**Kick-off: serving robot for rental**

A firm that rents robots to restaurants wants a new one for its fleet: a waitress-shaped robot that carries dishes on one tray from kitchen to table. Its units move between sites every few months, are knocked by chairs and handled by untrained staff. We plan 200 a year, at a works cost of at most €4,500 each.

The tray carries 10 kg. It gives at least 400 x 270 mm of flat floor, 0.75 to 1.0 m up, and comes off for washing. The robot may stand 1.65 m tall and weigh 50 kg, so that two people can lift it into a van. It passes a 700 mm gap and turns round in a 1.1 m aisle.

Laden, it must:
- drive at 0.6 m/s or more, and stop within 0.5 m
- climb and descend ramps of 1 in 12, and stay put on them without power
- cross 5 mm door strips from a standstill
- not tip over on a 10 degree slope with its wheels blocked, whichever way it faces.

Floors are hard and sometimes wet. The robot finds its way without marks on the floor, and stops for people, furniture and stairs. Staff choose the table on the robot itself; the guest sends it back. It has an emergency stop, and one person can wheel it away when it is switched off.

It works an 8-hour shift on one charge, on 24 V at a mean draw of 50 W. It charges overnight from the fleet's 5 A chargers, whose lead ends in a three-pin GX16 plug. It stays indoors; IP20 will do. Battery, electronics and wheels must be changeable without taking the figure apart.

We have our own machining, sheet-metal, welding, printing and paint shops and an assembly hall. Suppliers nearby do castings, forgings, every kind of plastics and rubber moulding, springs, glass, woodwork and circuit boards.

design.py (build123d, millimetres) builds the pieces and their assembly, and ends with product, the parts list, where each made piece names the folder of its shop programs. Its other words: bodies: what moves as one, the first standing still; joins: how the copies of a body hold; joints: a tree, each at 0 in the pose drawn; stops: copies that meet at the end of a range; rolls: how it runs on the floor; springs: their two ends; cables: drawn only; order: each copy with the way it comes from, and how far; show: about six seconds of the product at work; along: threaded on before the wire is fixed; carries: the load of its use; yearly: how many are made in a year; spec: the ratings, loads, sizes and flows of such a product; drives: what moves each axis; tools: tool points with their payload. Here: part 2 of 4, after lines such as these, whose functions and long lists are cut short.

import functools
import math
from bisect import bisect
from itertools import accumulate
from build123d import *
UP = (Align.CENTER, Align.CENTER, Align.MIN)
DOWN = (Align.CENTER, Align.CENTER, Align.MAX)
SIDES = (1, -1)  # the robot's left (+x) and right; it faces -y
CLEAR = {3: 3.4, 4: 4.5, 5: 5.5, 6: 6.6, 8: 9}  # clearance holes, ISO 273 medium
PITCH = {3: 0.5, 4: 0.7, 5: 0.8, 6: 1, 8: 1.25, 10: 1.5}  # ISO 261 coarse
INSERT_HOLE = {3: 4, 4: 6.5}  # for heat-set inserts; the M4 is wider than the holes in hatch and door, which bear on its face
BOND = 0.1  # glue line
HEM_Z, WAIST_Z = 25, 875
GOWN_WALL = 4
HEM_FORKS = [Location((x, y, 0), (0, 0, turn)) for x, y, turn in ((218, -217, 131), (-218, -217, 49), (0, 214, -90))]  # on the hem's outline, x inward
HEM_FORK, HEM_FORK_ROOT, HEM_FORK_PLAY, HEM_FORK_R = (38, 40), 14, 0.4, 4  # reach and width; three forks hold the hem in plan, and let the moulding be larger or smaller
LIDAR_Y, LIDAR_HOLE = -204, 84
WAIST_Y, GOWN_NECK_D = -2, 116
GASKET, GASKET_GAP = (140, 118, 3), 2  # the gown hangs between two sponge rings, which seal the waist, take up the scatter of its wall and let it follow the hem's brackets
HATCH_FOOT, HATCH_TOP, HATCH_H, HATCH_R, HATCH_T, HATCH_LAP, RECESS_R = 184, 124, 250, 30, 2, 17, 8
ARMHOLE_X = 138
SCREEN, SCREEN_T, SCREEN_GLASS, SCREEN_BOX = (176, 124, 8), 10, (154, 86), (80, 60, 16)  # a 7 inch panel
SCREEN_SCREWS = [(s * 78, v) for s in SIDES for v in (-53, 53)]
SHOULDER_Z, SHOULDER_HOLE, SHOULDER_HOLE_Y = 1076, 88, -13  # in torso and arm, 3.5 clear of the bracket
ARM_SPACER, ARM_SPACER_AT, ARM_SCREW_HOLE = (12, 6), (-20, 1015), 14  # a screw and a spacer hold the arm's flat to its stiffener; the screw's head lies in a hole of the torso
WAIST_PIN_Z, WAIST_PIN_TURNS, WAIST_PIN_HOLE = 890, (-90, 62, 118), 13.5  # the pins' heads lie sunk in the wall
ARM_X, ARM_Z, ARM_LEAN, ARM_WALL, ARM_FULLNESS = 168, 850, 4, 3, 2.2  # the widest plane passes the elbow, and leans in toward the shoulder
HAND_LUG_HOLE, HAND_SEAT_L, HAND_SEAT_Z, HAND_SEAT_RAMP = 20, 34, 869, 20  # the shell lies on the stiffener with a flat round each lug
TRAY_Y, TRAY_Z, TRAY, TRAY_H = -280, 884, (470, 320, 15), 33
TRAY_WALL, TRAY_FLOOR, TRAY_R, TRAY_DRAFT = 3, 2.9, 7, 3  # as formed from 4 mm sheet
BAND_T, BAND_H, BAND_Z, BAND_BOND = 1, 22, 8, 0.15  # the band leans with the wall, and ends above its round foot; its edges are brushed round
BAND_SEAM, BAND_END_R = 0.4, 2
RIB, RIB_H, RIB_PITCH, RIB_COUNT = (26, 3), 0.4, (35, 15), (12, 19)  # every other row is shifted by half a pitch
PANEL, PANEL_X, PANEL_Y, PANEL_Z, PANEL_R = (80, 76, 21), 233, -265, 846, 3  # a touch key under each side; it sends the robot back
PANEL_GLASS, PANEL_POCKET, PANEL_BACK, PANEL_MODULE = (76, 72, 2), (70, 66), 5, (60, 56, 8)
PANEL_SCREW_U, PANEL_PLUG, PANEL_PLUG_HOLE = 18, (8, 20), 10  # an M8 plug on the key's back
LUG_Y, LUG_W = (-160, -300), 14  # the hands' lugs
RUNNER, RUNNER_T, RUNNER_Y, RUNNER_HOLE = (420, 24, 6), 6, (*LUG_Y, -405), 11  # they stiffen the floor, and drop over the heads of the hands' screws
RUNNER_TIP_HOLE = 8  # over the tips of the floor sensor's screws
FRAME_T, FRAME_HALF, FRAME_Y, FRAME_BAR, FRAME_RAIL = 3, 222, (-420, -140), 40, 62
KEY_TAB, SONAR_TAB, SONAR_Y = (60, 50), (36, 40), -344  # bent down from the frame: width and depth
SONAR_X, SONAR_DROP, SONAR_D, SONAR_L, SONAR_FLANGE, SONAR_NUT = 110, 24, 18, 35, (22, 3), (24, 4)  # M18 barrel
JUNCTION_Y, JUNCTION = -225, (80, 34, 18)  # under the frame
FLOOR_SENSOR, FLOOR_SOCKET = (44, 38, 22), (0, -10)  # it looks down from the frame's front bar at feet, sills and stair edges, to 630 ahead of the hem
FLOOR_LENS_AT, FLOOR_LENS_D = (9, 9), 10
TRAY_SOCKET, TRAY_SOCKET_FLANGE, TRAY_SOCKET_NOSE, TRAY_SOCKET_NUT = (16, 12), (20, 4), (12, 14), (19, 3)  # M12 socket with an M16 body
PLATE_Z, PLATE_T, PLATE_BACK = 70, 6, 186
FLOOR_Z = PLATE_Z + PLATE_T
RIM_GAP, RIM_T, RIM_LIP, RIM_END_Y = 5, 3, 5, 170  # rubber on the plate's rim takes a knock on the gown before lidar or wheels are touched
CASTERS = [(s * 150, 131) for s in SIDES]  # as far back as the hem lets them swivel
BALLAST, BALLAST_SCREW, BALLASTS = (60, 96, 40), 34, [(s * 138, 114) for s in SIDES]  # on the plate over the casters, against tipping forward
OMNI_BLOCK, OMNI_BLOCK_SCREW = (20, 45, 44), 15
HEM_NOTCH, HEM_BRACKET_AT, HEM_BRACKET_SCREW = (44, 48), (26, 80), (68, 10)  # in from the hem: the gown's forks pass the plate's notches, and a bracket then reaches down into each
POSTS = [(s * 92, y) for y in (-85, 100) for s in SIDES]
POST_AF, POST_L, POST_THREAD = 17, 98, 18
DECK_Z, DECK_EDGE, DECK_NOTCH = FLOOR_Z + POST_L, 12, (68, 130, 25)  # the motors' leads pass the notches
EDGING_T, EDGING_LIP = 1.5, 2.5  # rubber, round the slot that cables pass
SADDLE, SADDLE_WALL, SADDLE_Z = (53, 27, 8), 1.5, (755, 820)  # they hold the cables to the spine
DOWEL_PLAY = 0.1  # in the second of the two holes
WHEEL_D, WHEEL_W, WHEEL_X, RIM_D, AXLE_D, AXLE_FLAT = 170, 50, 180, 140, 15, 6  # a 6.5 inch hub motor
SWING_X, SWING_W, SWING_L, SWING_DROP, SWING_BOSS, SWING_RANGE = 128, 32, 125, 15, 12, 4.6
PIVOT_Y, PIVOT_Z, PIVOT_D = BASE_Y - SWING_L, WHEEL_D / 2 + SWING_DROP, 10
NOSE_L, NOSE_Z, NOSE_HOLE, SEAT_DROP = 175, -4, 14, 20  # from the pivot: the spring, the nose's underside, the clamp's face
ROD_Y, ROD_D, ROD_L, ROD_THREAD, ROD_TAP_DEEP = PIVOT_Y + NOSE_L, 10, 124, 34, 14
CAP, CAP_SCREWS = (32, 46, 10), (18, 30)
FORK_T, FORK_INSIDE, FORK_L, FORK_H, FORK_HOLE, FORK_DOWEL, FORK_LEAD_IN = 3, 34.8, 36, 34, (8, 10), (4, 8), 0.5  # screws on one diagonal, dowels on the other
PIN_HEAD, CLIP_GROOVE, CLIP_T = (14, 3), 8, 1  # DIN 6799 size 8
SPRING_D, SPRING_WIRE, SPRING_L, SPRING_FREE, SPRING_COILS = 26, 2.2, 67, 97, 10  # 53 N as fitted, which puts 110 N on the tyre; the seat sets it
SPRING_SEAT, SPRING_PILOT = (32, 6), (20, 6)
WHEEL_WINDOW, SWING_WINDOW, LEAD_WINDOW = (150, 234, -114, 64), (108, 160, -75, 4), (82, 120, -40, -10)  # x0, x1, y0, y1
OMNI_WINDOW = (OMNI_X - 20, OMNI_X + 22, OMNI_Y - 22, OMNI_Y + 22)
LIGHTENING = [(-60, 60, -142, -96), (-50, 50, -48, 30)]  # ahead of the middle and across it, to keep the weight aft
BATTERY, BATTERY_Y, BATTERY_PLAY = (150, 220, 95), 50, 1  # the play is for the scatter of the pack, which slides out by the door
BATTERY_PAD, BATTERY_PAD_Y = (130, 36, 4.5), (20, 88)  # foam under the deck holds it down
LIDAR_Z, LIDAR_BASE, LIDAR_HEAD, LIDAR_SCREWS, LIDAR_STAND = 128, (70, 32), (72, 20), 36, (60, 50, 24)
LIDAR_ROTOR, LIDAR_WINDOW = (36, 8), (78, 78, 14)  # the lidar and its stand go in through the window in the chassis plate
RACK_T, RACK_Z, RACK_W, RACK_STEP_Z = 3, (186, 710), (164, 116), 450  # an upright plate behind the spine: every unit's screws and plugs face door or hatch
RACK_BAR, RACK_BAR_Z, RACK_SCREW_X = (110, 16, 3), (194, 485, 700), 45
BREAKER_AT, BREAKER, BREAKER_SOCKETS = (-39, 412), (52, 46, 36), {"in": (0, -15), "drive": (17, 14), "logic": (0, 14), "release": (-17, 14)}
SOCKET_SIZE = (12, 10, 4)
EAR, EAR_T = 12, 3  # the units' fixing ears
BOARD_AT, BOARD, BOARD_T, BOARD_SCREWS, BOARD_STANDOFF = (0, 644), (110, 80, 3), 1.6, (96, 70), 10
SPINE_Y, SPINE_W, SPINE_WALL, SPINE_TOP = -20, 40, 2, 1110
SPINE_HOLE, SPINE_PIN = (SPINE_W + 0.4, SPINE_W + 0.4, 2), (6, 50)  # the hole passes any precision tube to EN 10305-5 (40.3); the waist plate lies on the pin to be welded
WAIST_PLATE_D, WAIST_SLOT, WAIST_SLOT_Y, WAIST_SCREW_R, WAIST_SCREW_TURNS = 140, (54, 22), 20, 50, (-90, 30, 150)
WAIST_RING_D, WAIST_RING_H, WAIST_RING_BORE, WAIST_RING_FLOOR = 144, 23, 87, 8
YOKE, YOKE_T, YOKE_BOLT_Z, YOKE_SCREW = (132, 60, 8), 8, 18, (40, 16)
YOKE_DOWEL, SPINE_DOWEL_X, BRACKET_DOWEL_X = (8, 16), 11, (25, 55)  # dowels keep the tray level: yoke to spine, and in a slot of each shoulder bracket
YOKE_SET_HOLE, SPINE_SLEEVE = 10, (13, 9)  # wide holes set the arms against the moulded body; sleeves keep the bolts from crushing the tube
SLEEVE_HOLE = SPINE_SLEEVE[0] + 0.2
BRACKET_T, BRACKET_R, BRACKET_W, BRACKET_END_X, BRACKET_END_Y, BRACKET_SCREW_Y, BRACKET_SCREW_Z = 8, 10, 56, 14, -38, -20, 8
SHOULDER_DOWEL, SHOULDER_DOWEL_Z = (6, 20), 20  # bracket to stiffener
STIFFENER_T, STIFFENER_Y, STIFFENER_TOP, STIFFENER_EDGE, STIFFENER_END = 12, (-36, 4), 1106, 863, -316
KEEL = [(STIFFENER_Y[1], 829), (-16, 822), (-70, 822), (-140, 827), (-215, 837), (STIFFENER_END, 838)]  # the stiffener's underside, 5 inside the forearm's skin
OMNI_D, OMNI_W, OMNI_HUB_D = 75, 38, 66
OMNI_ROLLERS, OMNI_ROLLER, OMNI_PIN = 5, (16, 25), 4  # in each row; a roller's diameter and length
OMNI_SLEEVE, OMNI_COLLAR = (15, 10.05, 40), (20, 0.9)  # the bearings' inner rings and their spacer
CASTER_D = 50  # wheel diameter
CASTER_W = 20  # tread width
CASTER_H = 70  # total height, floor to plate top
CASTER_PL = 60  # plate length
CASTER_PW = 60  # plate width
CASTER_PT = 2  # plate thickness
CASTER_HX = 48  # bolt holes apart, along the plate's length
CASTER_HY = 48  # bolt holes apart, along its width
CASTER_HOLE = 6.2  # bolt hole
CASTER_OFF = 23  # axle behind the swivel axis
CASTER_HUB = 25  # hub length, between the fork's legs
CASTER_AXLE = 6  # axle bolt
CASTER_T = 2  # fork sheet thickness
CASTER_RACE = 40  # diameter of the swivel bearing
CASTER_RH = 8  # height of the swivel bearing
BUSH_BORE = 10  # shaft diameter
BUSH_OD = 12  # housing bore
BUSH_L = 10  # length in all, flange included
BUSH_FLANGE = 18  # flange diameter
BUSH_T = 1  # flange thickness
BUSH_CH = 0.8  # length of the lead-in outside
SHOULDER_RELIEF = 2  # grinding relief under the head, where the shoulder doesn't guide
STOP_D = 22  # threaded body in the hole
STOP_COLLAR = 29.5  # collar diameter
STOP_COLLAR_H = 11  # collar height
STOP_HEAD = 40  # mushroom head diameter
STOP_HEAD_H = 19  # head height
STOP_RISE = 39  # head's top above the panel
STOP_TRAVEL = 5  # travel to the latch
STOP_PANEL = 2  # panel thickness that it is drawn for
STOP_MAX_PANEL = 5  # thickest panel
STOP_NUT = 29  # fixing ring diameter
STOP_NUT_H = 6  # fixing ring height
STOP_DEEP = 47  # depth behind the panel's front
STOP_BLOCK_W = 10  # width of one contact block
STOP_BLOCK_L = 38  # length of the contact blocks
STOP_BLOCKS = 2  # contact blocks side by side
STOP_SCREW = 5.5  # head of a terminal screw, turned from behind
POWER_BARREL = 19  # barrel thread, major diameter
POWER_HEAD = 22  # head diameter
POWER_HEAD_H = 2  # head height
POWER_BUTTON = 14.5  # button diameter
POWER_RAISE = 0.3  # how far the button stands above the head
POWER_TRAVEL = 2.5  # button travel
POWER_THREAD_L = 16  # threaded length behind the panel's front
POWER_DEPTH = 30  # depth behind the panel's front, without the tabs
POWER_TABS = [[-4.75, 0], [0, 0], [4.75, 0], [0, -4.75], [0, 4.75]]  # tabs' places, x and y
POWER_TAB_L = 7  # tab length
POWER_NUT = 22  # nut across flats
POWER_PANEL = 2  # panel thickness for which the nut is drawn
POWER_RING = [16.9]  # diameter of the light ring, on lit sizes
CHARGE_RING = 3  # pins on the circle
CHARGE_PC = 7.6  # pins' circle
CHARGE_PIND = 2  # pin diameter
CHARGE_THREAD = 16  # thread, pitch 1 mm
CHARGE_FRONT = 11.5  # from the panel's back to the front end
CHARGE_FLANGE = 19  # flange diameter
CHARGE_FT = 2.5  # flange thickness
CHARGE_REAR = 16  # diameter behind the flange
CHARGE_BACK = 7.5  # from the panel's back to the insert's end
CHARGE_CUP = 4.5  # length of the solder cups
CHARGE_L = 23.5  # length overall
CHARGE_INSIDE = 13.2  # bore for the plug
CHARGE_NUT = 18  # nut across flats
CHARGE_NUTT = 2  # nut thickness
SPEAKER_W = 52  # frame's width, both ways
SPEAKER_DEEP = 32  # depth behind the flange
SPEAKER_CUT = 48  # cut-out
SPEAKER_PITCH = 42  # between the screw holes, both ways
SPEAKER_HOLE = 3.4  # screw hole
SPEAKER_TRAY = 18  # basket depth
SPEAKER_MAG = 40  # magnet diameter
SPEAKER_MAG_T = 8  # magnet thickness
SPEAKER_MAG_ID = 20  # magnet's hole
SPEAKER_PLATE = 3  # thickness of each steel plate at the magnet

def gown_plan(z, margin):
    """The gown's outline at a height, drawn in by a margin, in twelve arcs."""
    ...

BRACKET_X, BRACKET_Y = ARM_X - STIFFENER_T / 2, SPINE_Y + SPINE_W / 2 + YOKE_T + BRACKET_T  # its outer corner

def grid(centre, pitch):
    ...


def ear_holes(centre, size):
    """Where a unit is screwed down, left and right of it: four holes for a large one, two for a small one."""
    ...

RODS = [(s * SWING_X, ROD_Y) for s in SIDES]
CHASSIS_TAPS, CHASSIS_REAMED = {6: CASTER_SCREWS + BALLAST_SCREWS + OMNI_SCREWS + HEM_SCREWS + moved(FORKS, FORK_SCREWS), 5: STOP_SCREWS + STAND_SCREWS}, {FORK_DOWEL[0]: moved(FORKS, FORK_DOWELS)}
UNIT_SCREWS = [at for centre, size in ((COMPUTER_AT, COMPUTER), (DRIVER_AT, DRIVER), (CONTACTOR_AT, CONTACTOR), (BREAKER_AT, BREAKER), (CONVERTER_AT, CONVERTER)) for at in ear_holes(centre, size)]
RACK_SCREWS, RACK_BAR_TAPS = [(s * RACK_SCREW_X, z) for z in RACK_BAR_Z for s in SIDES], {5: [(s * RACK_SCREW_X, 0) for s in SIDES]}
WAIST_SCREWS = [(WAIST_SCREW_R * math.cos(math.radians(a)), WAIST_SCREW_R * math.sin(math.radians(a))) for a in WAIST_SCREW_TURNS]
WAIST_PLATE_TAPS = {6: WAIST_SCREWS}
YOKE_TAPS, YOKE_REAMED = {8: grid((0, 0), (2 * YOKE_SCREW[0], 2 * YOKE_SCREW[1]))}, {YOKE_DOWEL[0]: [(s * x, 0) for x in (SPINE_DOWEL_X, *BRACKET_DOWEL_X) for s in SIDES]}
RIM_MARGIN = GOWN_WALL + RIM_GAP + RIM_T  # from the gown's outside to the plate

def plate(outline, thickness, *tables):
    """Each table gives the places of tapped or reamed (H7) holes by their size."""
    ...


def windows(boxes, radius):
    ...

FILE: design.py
def chassis_outline():
    drive = windows((WHEEL_WINDOW, SWING_WINDOW, LEAD_WINDOW, OMNI_WINDOW), 5)
    cuts = [drive, mirror(drive, Plane.YZ), windows(LIGHTENING, 12)]
    with BuildSketch() as outline:
        add(gown_plan(FLOOR_Z, RIM_MARGIN))
        split(bisect_by=Plane.XZ.offset(-PLATE_BACK))  # clear of the door's recess
        add(cuts, mode=Mode.SUBTRACT)
        with Locations((0, LIDAR_Y)):
            RectangleRounded(*LIDAR_WINDOW, mode=Mode.SUBTRACT)
        with Locations(*HEM_FORKS):
            RectangleRounded(2 * HEM_NOTCH[0], HEM_NOTCH[1], HEM_FORK_R, mode=Mode.SUBTRACT)
        for places, size in ((POSTS, 8), (RODS, 6)):
            with Locations(*places):
                Circle(CLEAR[size] / 2, mode=Mode.SUBTRACT)
    return outline.sketch


def make_chassis_plate():
    return plate(chassis_outline(), PLATE_T, CHASSIS_TAPS, CHASSIS_REAMED)


OMNI_AXLE_Z = OMNI_D / 2 - (PLATE_Z - OMNI_BLOCK[2])  # above the block's foot


def make_wheel_block():
    with BuildPart() as block:
        Box(*OMNI_BLOCK, align=UP)
        with GridLocations(0, 2 * OMNI_BLOCK_SCREW, 1, 2):
            Hole(CLEAR[6] / 2)
        with Locations(Location((OMNI_BLOCK[0] / 2, 0, OMNI_AXLE_Z), (0, 90, 0))):
            Hole(4)  # M8
    return block.part


def make_ballast():
    """Its foot is drilled out over the tips of the casters' screws, alike for both sides."""
    with BuildPart() as block:
        Box(*BALLAST, align=UP)
        with GridLocations(0, 2 * BALLAST_SCREW, 1, 2):
            Hole(CLEAR[6] / 2)
        with Locations(*grid((0, CASTERS[0][1] - BALLASTS[0][1]), (2 * (CASTER_HX / 2 - CASTERS[0][0] + BALLASTS[0][0]), CASTER_HY))):
            Hole(4, 3)
    return block.part


def make_deck():
    (x, front), (_, back) = POSTS[0], POSTS[-1]
    with BuildPart() as deck:
        with BuildSketch():
            with Locations((0, (front + back) / 2)):
                RectangleRounded(2 * (x + DECK_EDGE), back - front + 2 * DECK_EDGE, DECK_EDGE - 2)
                with GridLocations(2 * (x + DECK_EDGE), 0, 2, 1):
                    RectangleRounded(*DECK_NOTCH, mode=Mode.SUBTRACT)
            with Locations((0, SPINE_Y)):
                RectangleRounded(*SPINE_HOLE, mode=Mode.SUBTRACT)
            with Locations(*POSTS):
                Circle(CLEAR[8] / 2, mode=Mode.SUBTRACT)
        extrude(amount=PLATE_T)
    return deck.part


def make_rack():
    """Seen from behind; y is the height above the floor."""
    with BuildPart() as rack:
        with BuildSketch():
            for width, top in zip(RACK_W, (RACK_STEP_Z, RACK_Z[1])):
                with Locations((0, (RACK_Z[0] + top) / 2)):
                    RectangleRounded(width, top - RACK_Z[0], 6)
            for places, diameter in ((RACK_SCREWS, CLEAR[5]), (UNIT_SCREWS, CLINCH_SHANK), (grid(BOARD_AT, BOARD_SCREWS), STANDOFF_D)):
                with Locations(*places):
                    Circle(diameter / 2, mode=Mode.SUBTRACT)
        extrude(amount=RACK_T)
    return rack.part


def rack_bar_outline():
    with BuildSketch() as outline:
        RectangleRounded(*RACK_BAR)
    return outline.sketch


def make_rack_bar():
    return plate(rack_bar_outline(), PLATE_T, RACK_BAR_TAPS)


def make_post():
    with BuildPart() as post:
        with BuildSketch():
            RegularPolygon(POST_AF / 2, 6, major_radius=False)
        extrude(amount=POST_L)
        with Locations((0, 0, 0), (0, 0, POST_L)):
            Hole(4, POST_THREAD)  # M8
    return post.part


# ======== Suspension ========

def swing_arm_outline():
    """Seen along the pivot, which is the origin; the nose points to -x."""
    tip, seat = -NOSE_L - 18, CAP[1] / 2 + 1
    with BuildSketch() as outline:
        Polygon((0, SWING_BOSS), (tip, SWING_BOSS), (tip, NOSE_Z), (-SWING_L - seat, NOSE_Z), (-SWING_L - seat, -SEAT_DROP), (-SWING_L + seat, -SEAT_DROP), (-SWING_L + seat + 20, -SWING_BOSS), (0, -SWING_BOSS), align=None)
        fillet([v for v in outline.vertices() if v.X == tip], 4)
        fillet([v for v in outline.vertices() if (v.X, v.Y) in ((-SWING_L - seat, NOSE_Z), (-SWING_L + seat + 20, -SWING_BOSS))], 7)
        Circle(SWING_BOSS)
        with Locations((-SWING_L, -SWING_DROP - AXLE_D - 0.05)):  # the axle's bed
            SlotCenterToCenter(2 * AXLE_D, AXLE_D + 0.1, rotation=90, mode=Mode.SUBTRACT)
    return outline.sketch


SWING_TAPS = [(-SWING_L + t * CAP_SCREWS[1] / 2, s * CAP_SCREWS[0] / 2) for s in SIDES for t in SIDES]  # along the arm and across it
SWING_TAP_DEEP, SWING_LEAD_IN = 16, 0.5


def make_swing_arm():
    with BuildPart() as arm:
        extrude(swing_arm_outline(), amount=SWING_W / 2, both=True)
        Hole(BUSH_OD / 2)  # H7
        chamfer(arm.edges().filter_by(GeomType.CIRCLE).filter_by(lambda e: abs(e.radius - BUSH_OD / 2) < 0.01), SWING_LEAD_IN)
        with Locations(Location((-NOSE_L, 0, 0), (90, 0, 0))):
            Hole(NOSE_HOLE / 2)
        with Locations(*[Location((x, -SEAT_DROP, z), (90, 0, 0)) for x, z in SWING_TAPS]):
            Hole(3, SWING_TAP_DEEP)  # M6
    return arm.part


def make_axle_cap():
    with BuildPart() as cap:
        with BuildSketch():
            Rectangle(CAP[0], CAP[1])
            with GridLocations(*CAP_SCREWS, 2, 2):
                Circle(CLEAR[6] / 2, mode=Mode.SUBTRACT)
        extrude(amount=CAP[2])
    return cap.part


PIN_GRIP = FORK_INSIDE + 2 * FORK_T + 0.6
PIN_L, PIN_D = PIN_GRIP + 4, PIVOT_D - 0.04


def make_pivot_pin():
    with BuildPart() as pin:
        Cylinder(PIN_HEAD[0] / 2, PIN_HEAD[1], align=DOWN)
        Cylinder(PIN_D / 2, PIN_L, align=UP)
        chamfer(pin.edges().group_by(Axis.Z)[-1], 0.8)
        with BuildSketch(Plane.XY.offset(PIN_GRIP)):
            Circle(PIVOT_D)
            Circle(CLIP_GROOVE / 2, mode=Mode.SUBTRACT)
        extrude(amount=CLIP_T + 0.05, mode=Mode.SUBTRACT)
    return pin.part


def make_guide_rod():
    """Its top is threaded M10."""
    with BuildPart() as rod:
        Cylinder(ROD_D / 2, ROD_L, align=UP)
        chamfer(rod.edges().group_by(Axis.Z)[-1], 1)
        Hole(3, ROD_TAP_DEEP)  # M6
    return rod.part


def make_spring_seat():
    with BuildPart() as seat:
        Cylinder(SPRING_SEAT[0] / 2, SPRING_SEAT[1], align=UP)
        Cylinder(SPRING_PILOT[0] / 2, SPRING_PILOT[1], align=DOWN)
        chamfer(seat.edges().group_by(Axis.Z)[0], 0.8)
        Hole(ROD_D / 2)  # M10
    return seat.part


def sleeve(outside, bore, length):
    with BuildPart() as part:
        Cylinder(outside / 2, length, align=UP)
        Hole(bore / 2)
    return part.part


def make_spring():
    return sleeve(SPRING_D, SPRING_D - 2 * SPRING_WIRE, SPRING_L)


# ======== Spine, shoulders and tray ========

WAIST_SEAT = -GOWN_WALL - GASKET_GAP  # the waist plate's top, from the waist
WAIST_PLATE_Z, FRAME_Z = WAIST_Z + WAIST_SEAT - PLATE_T, TRAY_Z - RUNNER_T - FRAME_T
SPINE_PIN_Z = WAIST_PLATE_Z - SPINE_PIN[0] / 2


def make_spine():
    with BuildPart() as tube:
        with BuildSketch():
            RectangleRounded(SPINE_W, SPINE_W, 2 * SPINE_WALL)
            RectangleRounded(SPINE_W - 2 * SPINE_WALL, SPINE_W - 2 * SPINE_WALL, SPINE_WALL, mode=Mode.SUBTRACT)
        extrude(amount=SPINE_TOP - DECK_Z)
        with Locations(*[Location((0, 0, SHOULDER_Z + s * YOKE_BOLT_Z - DECK_Z), (90, 0, 0)) for s in SIDES]):
            Hole(SLEEVE_HOLE / 2)
        with Locations(*[Location((s * SPINE_DOWEL_X, SPINE_W / 2, SHOULDER_Z - DECK_Z), (-90, 0, 0)) for s in SIDES]):
            Hole((YOKE_DOWEL[0] + DOWEL_PLAY) / 2, 2 * SPINE_WALL)
        with Locations(Location((0, 0, SPINE_PIN_Z - DECK_Z), (0, 90, 0))):
            Hole(SPINE_PIN[0] / 2)  # H7
    return tube.part


def make_spine_sleeve():
    return sleeve(*SPINE_SLEEVE, SPINE_W)


def waist_plate_outline():
    with BuildSketch() as outline:
        Circle(WAIST_PLATE_D / 2)
        with Locations((0, SPINE_Y - WAIST_Y)):
            RectangleRounded(*SPINE_HOLE, mode=Mode.SUBTRACT)
        with Locations((0, WAIST_SLOT_Y - WAIST_Y)):
            SlotOverall(*WAIST_SLOT, mode=Mode.SUBTRACT)
    return outline.sketch


def make_waist_plate():
    return plate(waist_plate_outline(), PLATE_T, WAIST_PLATE_TAPS)


def make_waist_ring():
    """Its boss seats on the waist plate, its rim holds the gown's gaskets down, and the upper body is pinned to it."""
    boss, rim = GOWN_NECK_D / 2 - 0.5, WAIST_RING_D / 2
    with BuildPart() as ring:
        with BuildSketch(Plane.XZ):
            Polygon((WAIST_RING_BORE / 2, WAIST_SEAT), (boss, WAIST_SEAT), (boss, GASKET_GAP), (rim, GASKET_GAP), (rim, WAIST_RING_H - 2), (rim - 2, WAIST_RING_H), (boss, WAIST_RING_H), (boss, WAIST_RING_FLOOR),
                    (WAIST_RING_BORE / 2, WAIST_RING_FLOOR), align=None)
        revolve(axis=Axis.Z)
        with Locations(*WAIST_SCREWS):
            Hole(CLEAR[6] / 2)
        for turn in WAIST_PIN_TURNS:
            with Locations(Location((0, 0, WAIST_PIN_Z - WAIST_Z), (0, 0, turn)) * Rot(0, 90, 0)):
                Cylinder(3, WAIST_RING_D, align=UP, mode=Mode.SUBTRACT)  # M6
    return ring.part


def yoke_outline():
    with BuildSketch() as outline:
        RectangleRounded(*YOKE)
        with GridLocations(0, 2 * YOKE_BOLT_Z, 1, 2):
            Circle(CLEAR[8] / 2, mode=Mode.SUBTRACT)
    return outline.sketch


def make_yoke():
    return plate(yoke_outline(), YOKE_T, YOKE_TAPS, YOKE_REAMED)


LUG_TOP, LUG_TAP_DEEP, LUG_PAD = FRAME_Z - ARM_Z, 15, HAND_SEAT_Z - ARM_WALL - ARM_Z
STIFFENER_TAPS, STIFFENER_REAMED = ({size: [(BRACKET_SCREW_Y, SHOULDER_Z - ARM_Z + s * z) for s in SIDES]} for size, z in ((8, BRACKET_SCREW_Z), (SHOULDER_DOWEL[0], SHOULDER_DOWEL_Z)))
STIFFENER_TAPS[5] = [(ARM_SPACER_AT[0], ARM_SPACER_AT[1] - ARM_Z)]
ARM_SPACER_L = BRACKET_X - ARMHOLE_X - ARM_WALL


def stiffener_outline():
    """Seen from the robot's left, about the elbow."""
    front, back = STIFFENER_Y
    with BuildSketch() as outline:
        with Locations((0, -ARM_Z)):
            Polygon(*KEEL, (STIFFENER_END, STIFFENER_EDGE), (front, STIFFENER_EDGE), (front, STIFFENER_TOP), (back, STIFFENER_TOP), align=None)
        fillet([v for v in outline.vertices() if (v.X, v.Y) == (front, STIFFENER_EDGE - ARM_Z)], 20)
        fillet(outline.vertices().group_by(Axis.Y)[-1], 6)
        with Locations(*[(y, 0) for y in LUG_Y]):
            Rectangle(LUG_W, LUG_TOP, align=(Align.CENTER, Align.MIN))
            Rectangle(2 * (LUG_Y[1] - STIFFENER_END), LUG_PAD, align=(Align.CENTER, Align.MIN))  # a pad under each of the shell's flats
    return outline.sketch


def make_stiffener():
    with BuildPart() as stiffener:
        add(plate(stiffener_outline(), STIFFENER_T, STIFFENER_TAPS, STIFFENER_REAMED))
        with Locations(*[Location((y, LUG_TOP, STIFFENER_T / 2), (-90, 0, 0)) for y in LUG_Y]):
            Hole(2.5, LUG_TAP_DEEP)  # M5
    return stiffener.part


def make_arm_spacer():
    return sleeve(*ARM_SPACER, ARM_SPACER_L)


HAND_SCREWS = [(s * ARM_X, y) for s in SIDES for y in LUG_Y]
PANEL_SCREWS, PANEL_DROP = [(s * PANEL_SCREW_U, 0) for s in SIDES], FRAME_Z + FRAME_T - PANEL_Z
FRAME_TAPS = {4: [(y, JUNCTION_Y + x) for x, y in ear_holes((0, 0), JUNCTION)] + ear_holes((0, LUG_Y[1]), FLOOR_SENSOR)}
# The frame's tabs: the place of the outer face, whose -y looks outward; the tab's size; its holes (across, below the frame's top, diameter)
TABS = [(Location((s * SONAR_X, SONAR_Y, 0)), SONAR_TAB, [(0, SONAR_DROP, SONAR_D + 0.5)]) for s in SIDES]
TABS += [(Location((s * PANEL_X, PANEL_Y, 0), (0, 0, s * 90)), KEY_TAB, [(0, PANEL_DROP, PANEL_PLUG_HOLE), *[(u, PANEL_DROP, CLEAR[4]) for u, _ in PANEL_SCREWS]]) for s in SIDES]


def tray_frame_outline():
    """The flat top, as far as the tabs' bends: two rails, and a bar across at each pair of lugs."""
    inside, (back, front) = FRAME_HALF - FRAME_RAIL, LUG_Y
    cuts = [windows([(x0, x1, front + FRAME_BAR / 2, back - FRAME_BAR / 2) for x0, x1 in ((-inside, -FRAME_BAR / 2), (FRAME_BAR / 2, inside))], 15),
            windows([(-inside, inside, FRAME_Y[0] - FRAME_BAR, front - FRAME_BAR / 2)], 15)]
    with BuildSketch() as outline:
        with Locations((0, sum(FRAME_Y) / 2)):
            Rectangle(2 * FRAME_HALF, FRAME_Y[1] - FRAME_Y[0])
        add(cuts, mode=Mode.SUBTRACT)
        fillet([v for v in outline.vertices() if round(v.Y) in FRAME_Y], 10)
        for place, (width, _), _ in TABS:
            with Locations(place * Pos(0, 2 * FRAME_T)):
                Rectangle(width, FRAME_BAR, align=(Align.CENTER, Align.MIN))
        with Locations(*HAND_SCREWS):
            Circle(3, mode=Mode.SUBTRACT)  # wide for M5, to set the tray square
    return outline.sketch


def frame_tab(width, depth, holes):
    with BuildPart() as tab:
        with BuildSketch(Plane.YZ):
            with BuildLine():
                FilletPolyline((3 * FRAME_T, FRAME_T / 2), (FRAME_T / 2, FRAME_T / 2), (FRAME_T / 2, FRAME_T - depth), radius=1.5 * FRAME_T)
            trace(line_width=FRAME_T)
        extrude(amount=width / 2, both=True)
        fillet(tab.edges().filter_by(Axis.Y).group_by(Axis.Z)[0], 8)
        for u, drop, diameter in holes:
            with Locations(Location((u, 0, FRAME_T - drop), (90, 0, 0))):
                Hole(diameter / 2, FRAME_T + 1)
    return tab.part


def make_tray_frame():
    with BuildPart() as frame:
        add(plate(tray_frame_outline(), FRAME_T, FRAME_TAPS))
        for place, size, holes in TABS:
            add(place * frame_tab(*size, holes))
    return frame.part


def tray_block(margin, bottom, top):
    """What lies this far inside the band's outer face; its corners keep one radius all the way up, as a bent strip's do."""
    lean = math.radians(TRAY_DRAFT)
    inward = margin / math.cos(lean) - (top - BAND_Z - BAND_H) * math.tan(lean)
    with BuildPart() as block:
        with BuildSketch(Plane.XY.offset(top)):
            Rectangle(TRAY[0] - 2 * inward, TRAY[1] - 2 * inward)
        extrude(amount=bottom - top, taper=TRAY_DRAFT)
        fillet(block.edges().filter_by(Plane.XY, reverse=True), TRAY[2] - margin)
    return block.part


def tray_body(wall=0, floor=0, over=0):
    """The tray's outside, or with a wall and a floor its well; over: how far it reaches above the rim."""
    with BuildPart() as body:
        add(tray_block(BAND_T + BAND_BOND + wall, floor, TRAY_H + over))
        fillet(body.edges().group_by(Axis.Z)[0], TRAY_R - wall)
    return body.part


def make_tray_band():
    """The front half; turned round, it is the rear one."""
    with BuildPart() as band:
        add(tray_block(0, BAND_Z, BAND_Z + BAND_H))
        add(tray_block(BAND_T, BAND_Z - 1, BAND_Z + BAND_H + 1), mode=Mode.SUBTRACT)
        split(bisect_by=Plane.XZ.offset(BAND_SEAM / 2))
        fillet(band.edges().filter_by(Axis.X).group_by(Axis.Y)[-1], BAND_END_R)
    return band.part


def tray_ribs():
    """They keep dishes from slipping."""
    with BuildPart() as ribs:
        with BuildSketch(Plane.XY.offset(TRAY_FLOOR)):
            for row in range(RIB_COUNT[1]):
                with Locations((0, (row - (RIB_COUNT[1] - 1) / 2) * RIB_PITCH[1])):
                    with GridLocations(RIB_PITCH[0], 0, RIB_COUNT[0] - row % 2, 1):
                        SlotOverall(*RIB)
        extrude(amount=RIB_H, taper=45)
    return ribs.part


def make_tray():
    with BuildPart() as tray:
        add(tray_body())
        add(tray_body(TRAY_WALL, TRAY_FLOOR, 1), mode=Mode.SUBTRACT)
        add(tray_ribs())
    return tray.part


def make_tray_runner():
    with BuildPart() as runner:
        with BuildSketch():
            RectangleRounded(*RUNNER)
            with GridLocations(2 * ARM_X, 0, 2, 1):
                Circle(RUNNER_HOLE / 2, mode=Mode.SUBTRACT)
            with Locations(*ear_holes((0, 0), FLOOR_SENSOR)):
                Circle(RUNNER_TIP_HOLE / 2, mode=Mode.SUBTRACT)
        extrude(amount=RUNNER_T)
    return runner.part


def make_panel_case():
    with BuildPart() as case:
        with BuildSketch():
            RectangleRounded(*PANEL[:2], PANEL_R)
        extrude(amount=PANEL[2])
        for size, floor, radius in ((PANEL_GLASS[:2], PANEL[2] - PANEL_GLASS[2], PANEL_R), (PANEL_POCKET, PANEL_BACK, 6)):
            with BuildSketch(Plane.XY.offset(floor)):
                RectangleRounded(*size, radius)
            extrude(amount=PANEL[2], mode=Mode.SUBTRACT)
        with Locations(*PANEL_SCREWS):
            Hole(2)  # M4
        Hole(PANEL_PLUG_HOLE / 2)
    return case.part



# Hub motor: z runs outward along the axle, from the shoulder that bears on the swing arm; the axle's flat faces +x.
HUB_Z = WHEEL_X - WHEEL_W / 2 - SWING_X - SWING_W / 2
HUB_BEARING, HUB_BEARING_Z = (35, AXLE_D, 11), (HUB_Z, HUB_Z + WHEEL_W - 14)  # 6202
STATOR_D, STATOR_W, AXLE_L = 122, 22, SWING_W + 4
BRAKE, BRAKE_DISC_T = (76, 46, 12.8), 3  # inside the hub: coil, springs and armature on the stator's web, the lining on the rotor's cover


def make_motor_stator():
    with BuildPart() as stator:
        with Locations((0, 0, -AXLE_L)):
            Cylinder(AXLE_D / 2, AXLE_L + HUB_BEARING_Z[1] + HUB_BEARING[2], align=UP)
        chamfer(stator.edges().group_by(Axis.Z)[0], 0.8)
        with Locations((AXLE_FLAT, 0, 0)):
            Box(AXLE_D, AXLE_D, AXLE_L, align=(Align.MIN, Align.CENTER, Align.MAX), mode=Mode.SUBTRACT)
        Cylinder(AXLE_D / 2 + 2.5, HUB_Z, align=UP)
        with Locations((0, 0, HUB_Z + 12)):
            Cylinder(STATOR_D / 2, STATOR_W, align=UP)
        with Locations((0, 0, HUB_Z + 12), (0, 0, HUB_Z + 12 + STATOR_W)):  # the wound ring stands on a web
            add(Pos(0, 0, -8) * sleeve(STATOR_D - 44, 26, 16), mode=Mode.SUBTRACT)
    return stator.part


def make_motor_rotor():
    r, w, seat = RIM_D / 2, WHEEL_W, HUB_BEARING[0] / 2
    with BuildPart() as rotor:
        with BuildSketch(Plane.XZ):  # two side covers, and the magnet ring between them
            with Locations((0, HUB_Z)):
                Polygon((seat, 0), (r, 0), (r, w), (0, w), (0, w - 2.5), (seat, w - 2.5), (seat, w - 14), (seat + 4, w - 14), (seat + 4, w - 4), (STATOR_D / 2 + 0.6, w - 4), (STATOR_D / 2 + 0.6, 4), (seat + 4, 4), (seat + 4, 11), (seat, 11), align=None)
        revolve(axis=Axis.Z)
    return rotor.part


def make_motor_tyre():
    with BuildPart() as tyre:
        with Locations((0, 0, HUB_Z)):
            Cylinder(WHEEL_D / 2, WHEEL_W, align=UP)
        fillet(tyre.edges().filter_by(GeomType.CIRCLE), 10)
        Hole(RIM_D / 2)
    return tyre.part


def make_motor_encoder():
    return sleeve(60, 26, 1.6)


def make_motor_brake():
    return sleeve(*BRAKE)


def make_brake_disc():
    return sleeve(*BRAKE[:2], BRAKE_DISC_T)


def make_bearing_inner():
    return sleeve(sum(HUB_BEARING[:2]) / 2 - 0.1, HUB_BEARING[1], HUB_BEARING[2])


def make_bearing_outer():
    return sleeve(HUB_BEARING[0], sum(HUB_BEARING[:2]) / 2, HUB_BEARING[2])


def make_lidar_base():
    with BuildPart() as base:
        Cylinder(LIDAR_BASE[0] / 2, LIDAR_BASE[1], align=UP)
        Cylinder(10, LIDAR_BASE[1] + LIDAR_ROTOR[1], align=UP)  # the spindle
        with GridLocations(LIDAR_SCREWS, LIDAR_SCREWS, 2, 2):
            Hole(1.5, 8)
    return base.part


def make_lidar_rotor():
    return sleeve(LIDAR_ROTOR[0], 20.1, LIDAR_ROTOR[1])


def make_lidar_head():
    with BuildPart() as head:
        with Locations((0, 0, LIDAR_BASE[1] + 1)):
            Cylinder(LIDAR_HEAD[0] / 2, LIDAR_HEAD[1], align=UP)
            fillet(head.edges().group_by(Axis.Z)[-1], 3)
            Hole(LIDAR_ROTOR[0] / 2, LIDAR_ROTOR[1])
        with Locations(*[Location((s * 13, -LIDAR_HEAD[0] / 2, LIDAR_BASE[1] + LIDAR_HEAD[1] / 2), (90, 0, 0)) for s in SIDES]):  # laser and lens
            Hole(4.5, 7)
    return head.part


def make_battery():
    with BuildPart() as pack:
        Box(*BATTERY, align=UP)
        fillet(pack.edges().filter_by(Axis.Y), 5)
    return pack.part


def make_battery_pad():
    with BuildPart() as pad:
        Box(*BATTERY_PAD, align=UP)
    return pad.part


def edging(slot, thickness):
    """A rubber U profile, laid round a slot in a plate that lies on z = 0."""
    with BuildPart() as strip:
        for z, height, grow in ((-EDGING_T, EDGING_T, EDGING_LIP), (0, thickness, 0), (thickness, EDGING_T, EDGING_LIP)):
            with BuildSketch(Plane.XY.offset(z)):
                SlotOverall(*(size + 2 * grow for size in slot))
                SlotOverall(*(size - 2 * EDGING_T for size in slot), mode=Mode.SUBTRACT)
            extrude(amount=height)
    return strip.part


@functools.cache
def rim_buffers():
    """A rubber U profile on the chassis plate's rim, in three lengths between its notches: right, front and left."""
    outside = gown_plan(FLOOR_Z, RIM_MARGIN - RIM_T)
    with BuildPart() as strip:
        extrude(outside, amount=PLATE_T / 2 + EDGING_T, both=True)
        extrude(gown_plan(FLOOR_Z, RIM_MARGIN), amount=PLATE_T / 2, both=True, mode=Mode.SUBTRACT)
        extrude(gown_plan(FLOOR_Z, RIM_MARGIN + RIM_LIP), amount=PLATE_T, both=True, mode=Mode.SUBTRACT)
        split(bisect_by=Plane.XZ.offset(-RIM_END_Y))
        with Locations(*HEM_FORKS):
            Box(2 * HEM_NOTCH[0], HEM_NOTCH[1] + 2, 2 * PLATE_T, mode=Mode.SUBTRACT)
    return strip.solids().sort_by(Axis.X)


def make_front_buffer():
    return rim_buffers()[1]


def make_rim_buffer():
    """The left one; turned over, it is the right one."""
    return rim_buffers()[2]

def make_saddle():
    with BuildPart() as saddle:
        with BuildSketch():
            RectangleRounded(*SADDLE[:2], 2 * SADDLE_WALL)
            RectangleRounded(*(size - 2 * SADDLE_WALL for size in SADDLE[:2]), SADDLE_WALL, mode=Mode.SUBTRACT)
            Rectangle(1, SADDLE[1], align=(Align.CENTER, Align.MIN), mode=Mode.SUBTRACT)  # its arms spring apart here
        extrude(amount=SADDLE[2])
    return saddle.part


def unit(size, sockets, fins=0):
    """A case on a foot with fixing ears, with keyed sockets in its top, and cooling ribs behind or before them."""
    with BuildPart() as case:
        with BuildSketch():
            RectangleRounded(size[0] + 2 * EAR, size[1], 4)
            with Locations(*ear_holes((0, 0), size)):
                Circle(CLEAR[4] / 2, mode=Mode.SUBTRACT)
        extrude(amount=EAR_T)
        with BuildSketch():
            RectangleRounded(size[0], size[1], 4)
        extrude(amount=size[2])
        with BuildSketch(Plane.XY.offset(size[2])):
            with Locations(*sockets.values()):
                Rectangle(*SOCKET_SIZE[:2])
                Rectangle(3, SOCKET_SIZE[1] / 2 + 1.5, align=(Align.CENTER, Align.MIN))
        extrude(amount=-SOCKET_SIZE[2], mode=Mode.SUBTRACT)
        if fins:
            with Locations((0, math.copysign(size[1] / 2, fins), size[2])):
                with GridLocations(8, 0, abs(fins), 1):
                    Box(4, size[1], 16, mode=Mode.SUBTRACT)
    return case.part


def make_breaker():
    with BuildPart() as breaker:
        add(unit(BREAKER, BREAKER_SOCKETS))
        with Locations((0, 0, BREAKER[2])):  # its lever
            Box(24, 5, 8, align=UP)
    return breaker.part


def make_floor_sensor():
    with BuildPart() as sensor:
        add(unit(FLOOR_SENSOR, {"lead": FLOOR_SOCKET}))
        with Locations(*[(s * FLOOR_LENS_AT[0], FLOOR_LENS_AT[1], FLOOR_SENSOR[2]) for s in SIDES]):  # lamp and lens
            Hole(FLOOR_LENS_D / 2, 0.5)
    return sensor.part


# Omni wheel: z runs outward along its axle, from the wheel block; a roller of the inner row faces +x.
OMNI_ROLLER_R = (OMNI_D - OMNI_ROLLER[0]) / 2
OMNI_ROLLER_PLACES = [Location((0, 0, OMNI_SLEEVE[2] / 2 + (row - 0.5) * OMNI_W / 2), (0, 0, 360 * (k + row / 2) / OMNI_ROLLERS)) * Location((OMNI_ROLLER_R, 0, 0), (90, 0, 0)) for row in (0, 1) for k in range(OMNI_ROLLERS)]


def make_omni_sleeve():
    with BuildPart() as part:
        Cylinder(OMNI_SLEEVE[0] / 2, OMNI_SLEEVE[2], align=UP)
        with Locations((0, 0, 0), (0, 0, OMNI_SLEEVE[2] - OMNI_COLLAR[1])):
            Cylinder(OMNI_COLLAR[0] / 2, OMNI_COLLAR[1], align=UP)
        Hole(OMNI_SLEEVE[1] / 2)
    return part.part


def make_omni_hub():
    with BuildPart() as wheel:
        with Locations((0, 0, OMNI_SLEEVE[2] / 2)):
            Cylinder(OMNI_HUB_D / 2, OMNI_W)
        with Locations(*OMNI_ROLLER_PLACES):
            Box(OMNI_ROLLER[0] + 2, OMNI_W / 2, OMNI_ROLLER[1] + 0.4, mode=Mode.SUBTRACT)
            Cylinder(OMNI_PIN / 2, OMNI_ROLLER[1] + 0.4)
        Hole(OMNI_SLEEVE[0] / 2 + 0.05)
    return wheel.part


@functools.cache
def make_omni_roller():
    """A barrel whose flank is an arc of the wheel's rim."""
    half = OMNI_ROLLER[1] / 2
    end = math.sqrt(OMNI_D ** 2 / 4 - half ** 2) - OMNI_ROLLER_R
    with BuildPart() as roller:
        with BuildSketch(Plane.XZ):
            with BuildLine():
                ThreePointArc((end, -half), (OMNI_ROLLER[0] / 2, 0), (end, half))
                Polyline((end, half), (OMNI_PIN / 2, half), (OMNI_PIN / 2, -half), (end, -half))
            make_face()
        revolve(axis=Axis.Z)
    return roller.part


def make_screen_case():
    with BuildPart() as case:
        with BuildSketch():
            RectangleRounded(*SCREEN)
        extrude(amount=SCREEN_T)
        fillet(case.edges().group_by(Axis.Z)[-1], 2)
        Box(*SCREEN_BOX, align=DOWN)
        with Locations((0, 0, SCREEN_T)):
            Box(*SCREEN_GLASS, 4, mode=Mode.SUBTRACT)
            with Locations(*SCREEN_SCREWS):
                CounterBoreHole(1.6, 3.1, 3)
    return case.part


def make_screen_glass():
    with BuildPart() as glass:
        with Locations((0, 0, SCREEN_T - 2)):
            Box(*SCREEN_GLASS, 1.5, align=UP)
    return glass.part


def make_touch_key():
    with BuildPart() as key:
        with BuildSketch():
            RectangleRounded(PANEL_GLASS[0] - 4 * BOND, PANEL_GLASS[1] - 4 * BOND, PANEL_R)
        extrude(amount=PANEL_GLASS[2])
        Box(*PANEL_MODULE, align=DOWN)
        Cylinder(PANEL_PLUG[0] / 2, PANEL_MODULE[2] + PANEL_PLUG[1], align=DOWN)
    return key.part


def make_sonar():
    with BuildPart() as sonar:
        Cylinder(SONAR_FLANGE[0] / 2, SONAR_FLANGE[1], align=UP)
        fillet(sonar.edges().group_by(Axis.Z)[-1], 1.5)
        Cylinder(SONAR_D / 2, SONAR_L, align=DOWN)
        with Locations((0, 0, SONAR_FLANGE[1])):
            Hole(SONAR_D / 2 - 2, 0.5)
    return sonar.part


def make_tray_socket():
    with BuildPart() as socket:
        Cylinder(TRAY_SOCKET[0] / 2, TRAY_SOCKET[1], align=DOWN)
        for diameter, height in (TRAY_SOCKET_FLANGE, TRAY_SOCKET_NOSE):
            Cylinder(diameter / 2, height, align=UP)
    return socket.part


# ======== Standard parts ========

CLINCH_SHANK, STANDOFF_D = 5.4, 4.2  # self-clinching nut M4 and standoff M3
KEY = {3: 2.5, 4: 3, 5: 4, 6: 5, 8: 6}


def screw(size, length, head, height, key, crown):
    with BuildPart() as part:
        Cylinder(head / 2, height, align=UP)
        fillet(part.edges().group_by(Axis.Z)[-1], crown)
        Cylinder(size / 2, length, align=DOWN)
        chamfer(part.edges().group_by(Axis.Z)[0], min(0.6, 0.12 * size))
        with BuildSketch(Plane.XY.offset(height)):
            RegularPolygon(key / 2, 6, major_radius=False)
        extrude(amount=-0.55 * height, mode=Mode.SUBTRACT)
    return part.part


@functools.cache
def cap_screw(size, length):
    """ISO 4762"""
    return screw(size, length, {3: 5.5, 4: 7, 5: 8.5, 6: 10, 8: 13}[size], size, KEY[size], size / 10)


@functools.cache
def button_screw(size, length):
    """ISO 7380"""
    return screw(size, length, {3: 5.7, 4: 7.6, 5: 9.5, 6: 10.5}[size], 0.55 * size, {3: 2, 4: 2.5, 5: 3, 6: 4}[size], 0.45 * size)


def tapping_screw(size, length):
    with BuildPart() as part:
        Cylinder(0.95 * size, 0.83 * size, align=UP)
        fillet(part.edges().group_by(Axis.Z)[-1], 0.35 * size)
        Cylinder(size / 2, length, align=DOWN)
        chamfer(part.edges().group_by(Axis.Z)[0], 0.4 * size)
        with Locations((0, 0, 0.83 * size)):
            with PolarLocations(0, 2, angular_range=180):
                Box(size, 0.22 * size, 0.9 * size, mode=Mode.SUBTRACT)
    return part.part


def dowel(size, length):
    """ISO 2338"""
    with BuildPart() as part:
        Cylinder(size / 2, length, align=UP)
        chamfer(part.edges().filter_by(GeomType.CIRCLE), size / 10)
    return part.part


def nut(size, flats, height, collar=0):
    with BuildPart() as part:
        with BuildSketch():
            RegularPolygon(flats / 2, 6, major_radius=False)
        extrude(amount=height)
        if collar:
            Cylinder(0.47 * flats, collar, align=UP)
        Hole(size / 2)
    return part.part


def insert(size, length):
    with BuildPart() as part:
        Cylinder(INSERT_HOLE[size] / 2, length, align=DOWN)
        Hole(size / 2)
    return part.part


def make_clinch_nut():
    with BuildPart() as part:
        Cylinder(3.95, 2, align=UP)
        Cylinder(CLINCH_SHANK / 2, 0.9, align=DOWN)
        Hole(2)
    return part.part


def make_clip():
    with BuildPart() as clip:
        with BuildSketch():
            Circle(CLIP_GROOVE)
            Circle(CLIP_GROOVE / 2, mode=Mode.SUBTRACT)
            Rectangle(2 * CLIP_GROOVE, 0.82 * CLIP_GROOVE, align=(Align.MIN, Align.CENTER), mode=Mode.SUBTRACT)
        extrude(amount=CLIP_T)
    return clip.part


def make_caster_plate():
    with BuildPart() as plate:
        with Locations((0, 0, -CASTER_PT / 2)):
            Box(CASTER_PL, CASTER_PW, CASTER_PT)
        fillet(plate.edges().filter_by(Axis.Z), 2.5 * CASTER_PT)
        with GridLocations(CASTER_HX, CASTER_HY, 2, 2):
            Hole(CASTER_HOLE / 2)
        with Locations((0, 0, -CASTER_PT)):  # upper ball race
            Cone(0.36 * CASTER_RACE, 0.46 * CASTER_RACE, 0.45 * CASTER_RH, rotation=(180, 0, 0), align=UP)
        floor = CASTER_PT + CASTER_RH + CASTER_T
        Cylinder(CASTER_AXLE / 2 + 1, floor + 0.2, align=DOWN)  # king pin, riveted under the fork
        with Locations((0, 0, -floor - 0.2)):
            Cone(0.8 * CASTER_AXLE + 1, 0.6 * CASTER_AXLE, 0.3 * CASTER_AXLE, rotation=(180, 0, 0), align=UP)
        Cylinder(0.8 * CASTER_AXLE, CASTER_PT, mode=Mode.SUBTRACT)  # the pin's head lies sunk in the plate
    return plate.part


def make_caster_fork():
    top, axle = -CASTER_PT - CASTER_RH, CASTER_D / 2 - CASTER_H
    with BuildPart() as fork:
        with BuildSketch(Plane.YZ):  # bent sheet: a crown and two legs
            with Locations((0, top - CASTER_H)):
                RectangleRounded(CASTER_HUB + 2 * CASTER_T, 2 * CASTER_H, 2.5 * CASTER_T)
                RectangleRounded(CASTER_HUB, 2 * CASTER_H - 2 * CASTER_T, 1.5 * CASTER_T, mode=Mode.SUBTRACT)
        extrude(amount=2 * CASTER_D, both=True)
        with BuildSketch(Plane.XZ):  # outline from the side
            with Locations((-CASTER_OFF, axle)):
                Circle(1.3 * CASTER_AXLE)
            with Locations((0, top - CASTER_RH / 2)):
                Rectangle(CASTER_RACE, CASTER_RH)
            make_hull()
        extrude(amount=CASTER_D, both=True, mode=Mode.INTERSECT)
        with Locations((0, 0, top)):  # lower ball race
            Cone(CASTER_RACE / 2, 0.46 * CASTER_RACE, 0.5 * CASTER_RH, align=UP)
        with Locations((0, 0, top)):
            Cylinder(CASTER_AXLE / 2 + 1.1, 3 * CASTER_RH, mode=Mode.SUBTRACT)
        with Locations(Location((-CASTER_OFF, 0, axle), (90, 0, 0))):
            Cylinder(CASTER_AXLE / 2, CASTER_HUB + 2 * CASTER_T + 1.6 * CASTER_AXLE)
        for side in (-1, 1):  # bolt head and nut
            with BuildSketch(Plane((-CASTER_OFF, side * (CASTER_HUB / 2 + CASTER_T), axle), (1, 0, 0), (0, side, 0))):
                RegularPolygon(0.8 * CASTER_AXLE, 6, major_radius=False)
            extrude(amount=0.65 * CASTER_AXLE)
    return fork.part


def make_caster_wheel():
    with BuildPart() as wheel:
        with Locations(Location((-CASTER_OFF, 0, CASTER_D / 2 - CASTER_H), (90, 0, 0))):
            Cylinder(CASTER_D / 2, CASTER_W)
        fillet(wheel.edges().filter_by(GeomType.CIRCLE), 0.16 * CASTER_W)
        for side in (-1, 1):
            with Locations(Location((-CASTER_OFF, side * CASTER_W / 2, CASTER_D / 2 - CASTER_H), (90, 0, 0))):
                Cylinder(0.38 * CASTER_D, 0.06 * CASTER_W, mode=Mode.SUBTRACT)  # the rim lies in from the tread
                Cylinder(0.33 * CASTER_D, 0.6 * CASTER_W, mode=Mode.SUBTRACT)
        with Locations(Location((-CASTER_OFF, 0, CASTER_D / 2 - CASTER_H), (90, 0, 0))):
            Cylinder(0.9 * CASTER_AXLE + 2, CASTER_HUB - 0.4)
            Cylinder(CASTER_AXLE / 2 + 0.1, 2 * CASTER_HUB, mode=Mode.SUBTRACT)
    return wheel.part


def make_bush():
    with BuildPart() as bush:
        with Locations((0, 0, BUSH_T - BUSH_L)):
            Cylinder(BUSH_OD / 2, BUSH_L, align=UP)
        chamfer(bush.edges().filter_by(GeomType.CIRCLE).sort_by(Axis.Z)[0], BUSH_CH, BUSH_CH * math.tan(math.radians(30)), reference=bush.faces().filter_by(GeomType.CYLINDER)[0])
        Cylinder(BUSH_FLANGE / 2, BUSH_T, align=UP)
        Cylinder(BUSH_BORE / 2, 3 * BUSH_L, mode=Mode.SUBTRACT)
        rims = bush.edges().filter_by(GeomType.CIRCLE)
        chamfer(rims.group_by(Axis.Z)[-1].sort_by(SortBy.RADIUS)[0], 0.3 * BUSH_T)
        fillet(rims.group_by(Axis.Z)[-1].sort_by(SortBy.RADIUS)[-1], 0.2 * BUSH_T)
    return bush.part


def shoulder_screw(shoulder, thread, neck, head, socket):
    (d, length), top = shoulder, shoulder[1] + head[1]
    with BuildPart() as screw:
        with Locations((0, 0, top)):
            Cylinder(head[0] / 2, head[1], align=DOWN)
        chamfer(screw.edges().group_by(Axis.Z)[-1], 0.04 * head[0])
        with BuildSketch(Plane.XY.offset(top)):
            RegularPolygon(socket[0] / 2, 6, major_radius=False)
        extrude(amount=-socket[1], mode=Mode.SUBTRACT)
        with Locations((0, 0, length)):
            Cylinder(0.47 * d, SHOULDER_RELIEF, align=DOWN)
        Cylinder(d / 2, length - SHOULDER_RELIEF, align=UP)  # the ground shoulder
        chamfer(screw.edges().group_by(Axis.Z)[0], 0.03 * d)
        Cylinder(neck[0] / 2, neck[1], align=DOWN)
        with Locations((0, 0, -neck[1])):
            Cylinder(thread[0] / 2, thread[1] - neck[1], align=DOWN)  # the thread, at its major diameter
        chamfer(screw.edges().group_by(Axis.Z)[0], 0.6 * PITCH[thread[0]])
    return screw.part


def make_stop_body():
    with BuildPart() as body:
        Cylinder(STOP_COLLAR / 2, STOP_COLLAR_H, align=UP)
        fillet(body.edges().group_by(Axis.Z)[-1], 1.2)
        Cylinder(STOP_D / 2, STOP_MAX_PANEL + STOP_NUT_H + 2, rotation=(180, 0, 0), align=UP)
        with Locations((0, 0, STOP_COLLAR_H)):
            Cylinder(0.41 * STOP_D + 0.15, 2 * STOP_TRAVEL + 2, mode=Mode.SUBTRACT)  # the head's stem slides here
    return body.part


def make_stop_head():
    with BuildPart() as head:
        with Locations((0, 0, STOP_RISE - STOP_HEAD_H / 2)):
            Cylinder(STOP_HEAD / 2, STOP_HEAD_H)
        fillet(head.edges().group_by(Axis.Z)[-1], 0.5 * STOP_HEAD_H)
        fillet(head.edges().group_by(Axis.Z)[0], 1.5)
        with Locations((0, 0, STOP_COLLAR_H - 0.8)):
            Cylinder(0.41 * STOP_D, STOP_RISE - STOP_COLLAR_H - 2, align=UP)
        with BuildSketch(Plane.XY.offset(STOP_RISE)):  # arrows that show the way to turn
            for a in (0, 120, 240):
                SlotArc(CenterArc((0, 0), 0.19 * STOP_HEAD, a, 60), 0.035 * STOP_HEAD)
            with PolarLocations(0.19 * STOP_HEAD, 3):
                RegularPolygon(0.07 * STOP_HEAD, 3, rotation=30)
        extrude(amount=-0.7, mode=Mode.SUBTRACT)
    return head.part


def make_stop_nut():
    with BuildPart() as nut:
        with Locations((0, 0, -STOP_PANEL - STOP_NUT_H / 2)):
            Cylinder(STOP_NUT / 2, STOP_NUT_H)
            with PolarLocations(STOP_NUT / 2, 12):
                Cylinder(0.05 * STOP_NUT, STOP_NUT_H, mode=Mode.SUBTRACT)
            Cylinder(STOP_D / 2, STOP_NUT_H, mode=Mode.SUBTRACT)
    return nut.part


def make_stop_contacts():
    top = -STOP_MAX_PANEL - STOP_NUT_H - 2
    with BuildPart() as contacts:
        with Locations((0, 0, top - 3)):
            Box(STOP_COLLAR, STOP_COLLAR, 6)  # coupling on the body's end
        fillet(contacts.edges().filter_by(Axis.Z), 2)
        with Locations((0, 0, (top - 6 - STOP_DEEP) / 2)):
            with GridLocations(STOP_BLOCK_W, 0, STOP_BLOCKS, 1):
                Box(STOP_BLOCK_W - 0.3, STOP_BLOCK_L, STOP_DEEP + top - 6)
        with GridLocations(STOP_BLOCK_W, STOP_BLOCK_L, STOP_BLOCKS, 2):
            with Locations((0, 0, 8 - STOP_DEEP)):
                Box(4.5, 12, 4.5, mode=Mode.SUBTRACT)  # the wire goes in at the block's end
        with GridLocations(STOP_BLOCK_W, STOP_BLOCK_L - 10, STOP_BLOCKS, 2):
            with Locations((0, 0, -STOP_DEEP)):
                Cylinder(STOP_SCREW / 2 + 0.5, 6, mode=Mode.SUBTRACT)
            with Locations((0, 0, 2.2 - STOP_DEEP)):
                Cylinder(STOP_SCREW / 2, 2.4)  # terminal screw, sunk
            with Locations((0, 0, 1 - STOP_DEEP)):
                Box(STOP_SCREW, 1, 1.6, mode=Mode.SUBTRACT)
    return contacts.part


def make_power_body():
    with BuildPart() as body:
        with Locations((0, 0, POWER_HEAD_H / 2)):
            Cylinder(POWER_HEAD / 2, POWER_HEAD_H)
        chamfer(body.edges().sort_by(Axis.Z)[-1], 0.8)
        with Locations((0, 0, -POWER_THREAD_L / 2)):
            Cylinder(POWER_BARREL / 2, POWER_THREAD_L)
        with Locations((0, 0, -POWER_DEPTH / 2)):
            Cylinder(POWER_BARREL / 2 - 1, POWER_DEPTH)  # plastic switch block
        with Locations(*[(x, y, -POWER_DEPTH - POWER_TAB_L / 2) for x, y in POWER_TABS]):
            Box(0.5, 2.2 if POWER_BARREL < 14 else 2.8, POWER_TAB_L)
        with Locations(*[Location((x, y, -POWER_DEPTH - POWER_TAB_L + 2), (0, 90, 0)) for x, y in POWER_TABS]):
            Cylinder(0.6, 1, mode=Mode.SUBTRACT)
        for ring in POWER_RING:  # light ring round the button
            with Locations((0, 0, POWER_HEAD_H)):
                Cylinder(ring / 2, 0.5, mode=Mode.SUBTRACT)
        with Locations((0, 0, POWER_HEAD_H - 2.6 - POWER_TRAVEL)):
            Cylinder(POWER_BUTTON / 2 + 0.1, 9, align=UP, mode=Mode.SUBTRACT)
    return body.part


def make_power_button():
    with BuildPart() as button:
        with Locations((0, 0, POWER_HEAD_H - 2.5)):
            Cylinder(POWER_BUTTON / 2, 2.5 + POWER_RAISE, align=UP)
        fillet(button.edges().sort_by(Axis.Z)[-1], 0.25)
    return button.part


def make_power_nut():
    with BuildPart() as nut:
        with BuildSketch(Plane.XY.offset(-POWER_PANEL)):
            RegularPolygon(POWER_NUT / 2, 6, major_radius=False)
            Circle(POWER_BARREL / 2 + 0.04, mode=Mode.SUBTRACT)
        extrude(amount=-3)
    return nut.part


def make_charge_shell():
    with BuildPart() as shell:
        with BuildSketch(Plane.XY.offset(-CHARGE_BACK)):
            Circle(CHARGE_REAR / 2)
        extrude(amount=CHARGE_BACK)
        with BuildSketch(Plane.XY.offset(-CHARGE_FT)):
            Circle(CHARGE_FLANGE / 2)
        extrude(amount=CHARGE_FT)
        with BuildSketch():
            Circle(CHARGE_THREAD / 2)
        extrude(amount=CHARGE_FRONT)
        chamfer(shell.faces().sort_by(Axis.Z)[-1].edges(), 0.4)
        Cylinder(CHARGE_INSIDE / 2, 3 * CHARGE_L, mode=Mode.SUBTRACT)
        with Locations((0, CHARGE_INSIDE / 2, 0)):  # the slot for the plug's key
            Box(2.2, 1.2, CHARGE_FRONT + 1, align=UP, mode=Mode.SUBTRACT)
    return shell.part


def make_charge_insert():
    with BuildPart() as insert:
        with Locations((0, 0, -CHARGE_BACK)):
            Cylinder(CHARGE_INSIDE / 2, CHARGE_BACK + 1, align=UP)
        with PolarLocations(CHARGE_PC / 2, CHARGE_RING, start_angle=90 + 180 / CHARGE_RING):
            Cylinder(CHARGE_PIND / 2, 3 * CHARGE_L, mode=Mode.SUBTRACT)
    return insert.part


def make_charge_pins():
    with BuildPart() as pins:
        with BuildSketch(Plane.XY.offset(-CHARGE_BACK - CHARGE_CUP)) as ends:
            with PolarLocations(CHARGE_PC / 2, CHARGE_RING, start_angle=90 + 180 / CHARGE_RING):
                Circle(CHARGE_PIND / 2)
        extrude(amount=CHARGE_L - 2)
        chamfer(pins.faces().group_by(Axis.Z)[-1].edges(), 0.2 * CHARGE_PIND)
        with BuildSketch(Plane.XY.offset(-CHARGE_BACK - CHARGE_CUP)):  # hollow ends for the solder
            with PolarLocations(CHARGE_PC / 2, CHARGE_RING, start_angle=90 + 180 / CHARGE_RING):
                Circle(0.32 * CHARGE_PIND)
        extrude(amount=CHARGE_CUP - 0.5, mode=Mode.SUBTRACT)
    return pins.part


def make_charge_nut():
    with BuildPart() as nut:
        with BuildSketch(Plane.XY.offset(HATCH_T)):
            RegularPolygon(CHARGE_NUT / 2, 6, major_radius=False)
            Circle(CHARGE_THREAD / 2 + 0.04, mode=Mode.SUBTRACT)
        extrude(amount=CHARGE_NUTT)
    return nut.part


def make_speaker_frame():
    a, b = SPEAKER_CUT / 2 - 1.5, min(SPEAKER_MAG / 2 + 3, SPEAKER_CUT / 2 - 2)
    with BuildPart() as frame:
        with BuildSketch(Plane.XZ):  # 0.8 mm sheet, pressed to a bowl
            with BuildLine():
                Polyline((0, -SPEAKER_TRAY), (b, -SPEAKER_TRAY), (a + 0.9, 0), (a + 0.9, 0.8), (a, 0.8), (b - 0.9, -SPEAKER_TRAY + 0.8), (0, -SPEAKER_TRAY + 0.8), close=True)
            make_face()
        revolve(axis=Axis.Z)
        with PolarLocations((a + b) / 2, 4):
            with Locations((0, 0, -SPEAKER_TRAY * 0.48)):
                Box(12, SPEAKER_CUT * 0.42, SPEAKER_TRAY * 0.5, mode=Mode.SUBTRACT)  # windows behind the cone
        with BuildSketch():
            with BuildSketch(mode=Mode.PRIVATE) as rounds:
                Circle(SPEAKER_W / 2)
                with GridLocations(SPEAKER_PITCH, SPEAKER_PITCH, 2, 2):
                    Circle(SPEAKER_HOLE)
            make_hull(rounds.sketch.edges())
            Circle(a, mode=Mode.SUBTRACT)
            with GridLocations(SPEAKER_PITCH, SPEAKER_PITCH, 2, 2):
                Circle(SPEAKER_HOLE / 2, mode=Mode.SUBTRACT)
        extrude(amount=0.8)
        with Locations((0, 0, -SPEAKER_TRAY), (0, 0, -SPEAKER_TRAY - SPEAKER_PLATE - SPEAKER_MAG_T)):
            Cylinder(SPEAKER_MAG / 2 - 1, SPEAKER_PLATE, align=DOWN)
        with Locations((0, 0, -SPEAKER_TRAY)):
            Cylinder(SPEAKER_MAG_ID / 2 - 2, SPEAKER_DEEP - SPEAKER_TRAY, align=DOWN)  # the pole
    return frame.part
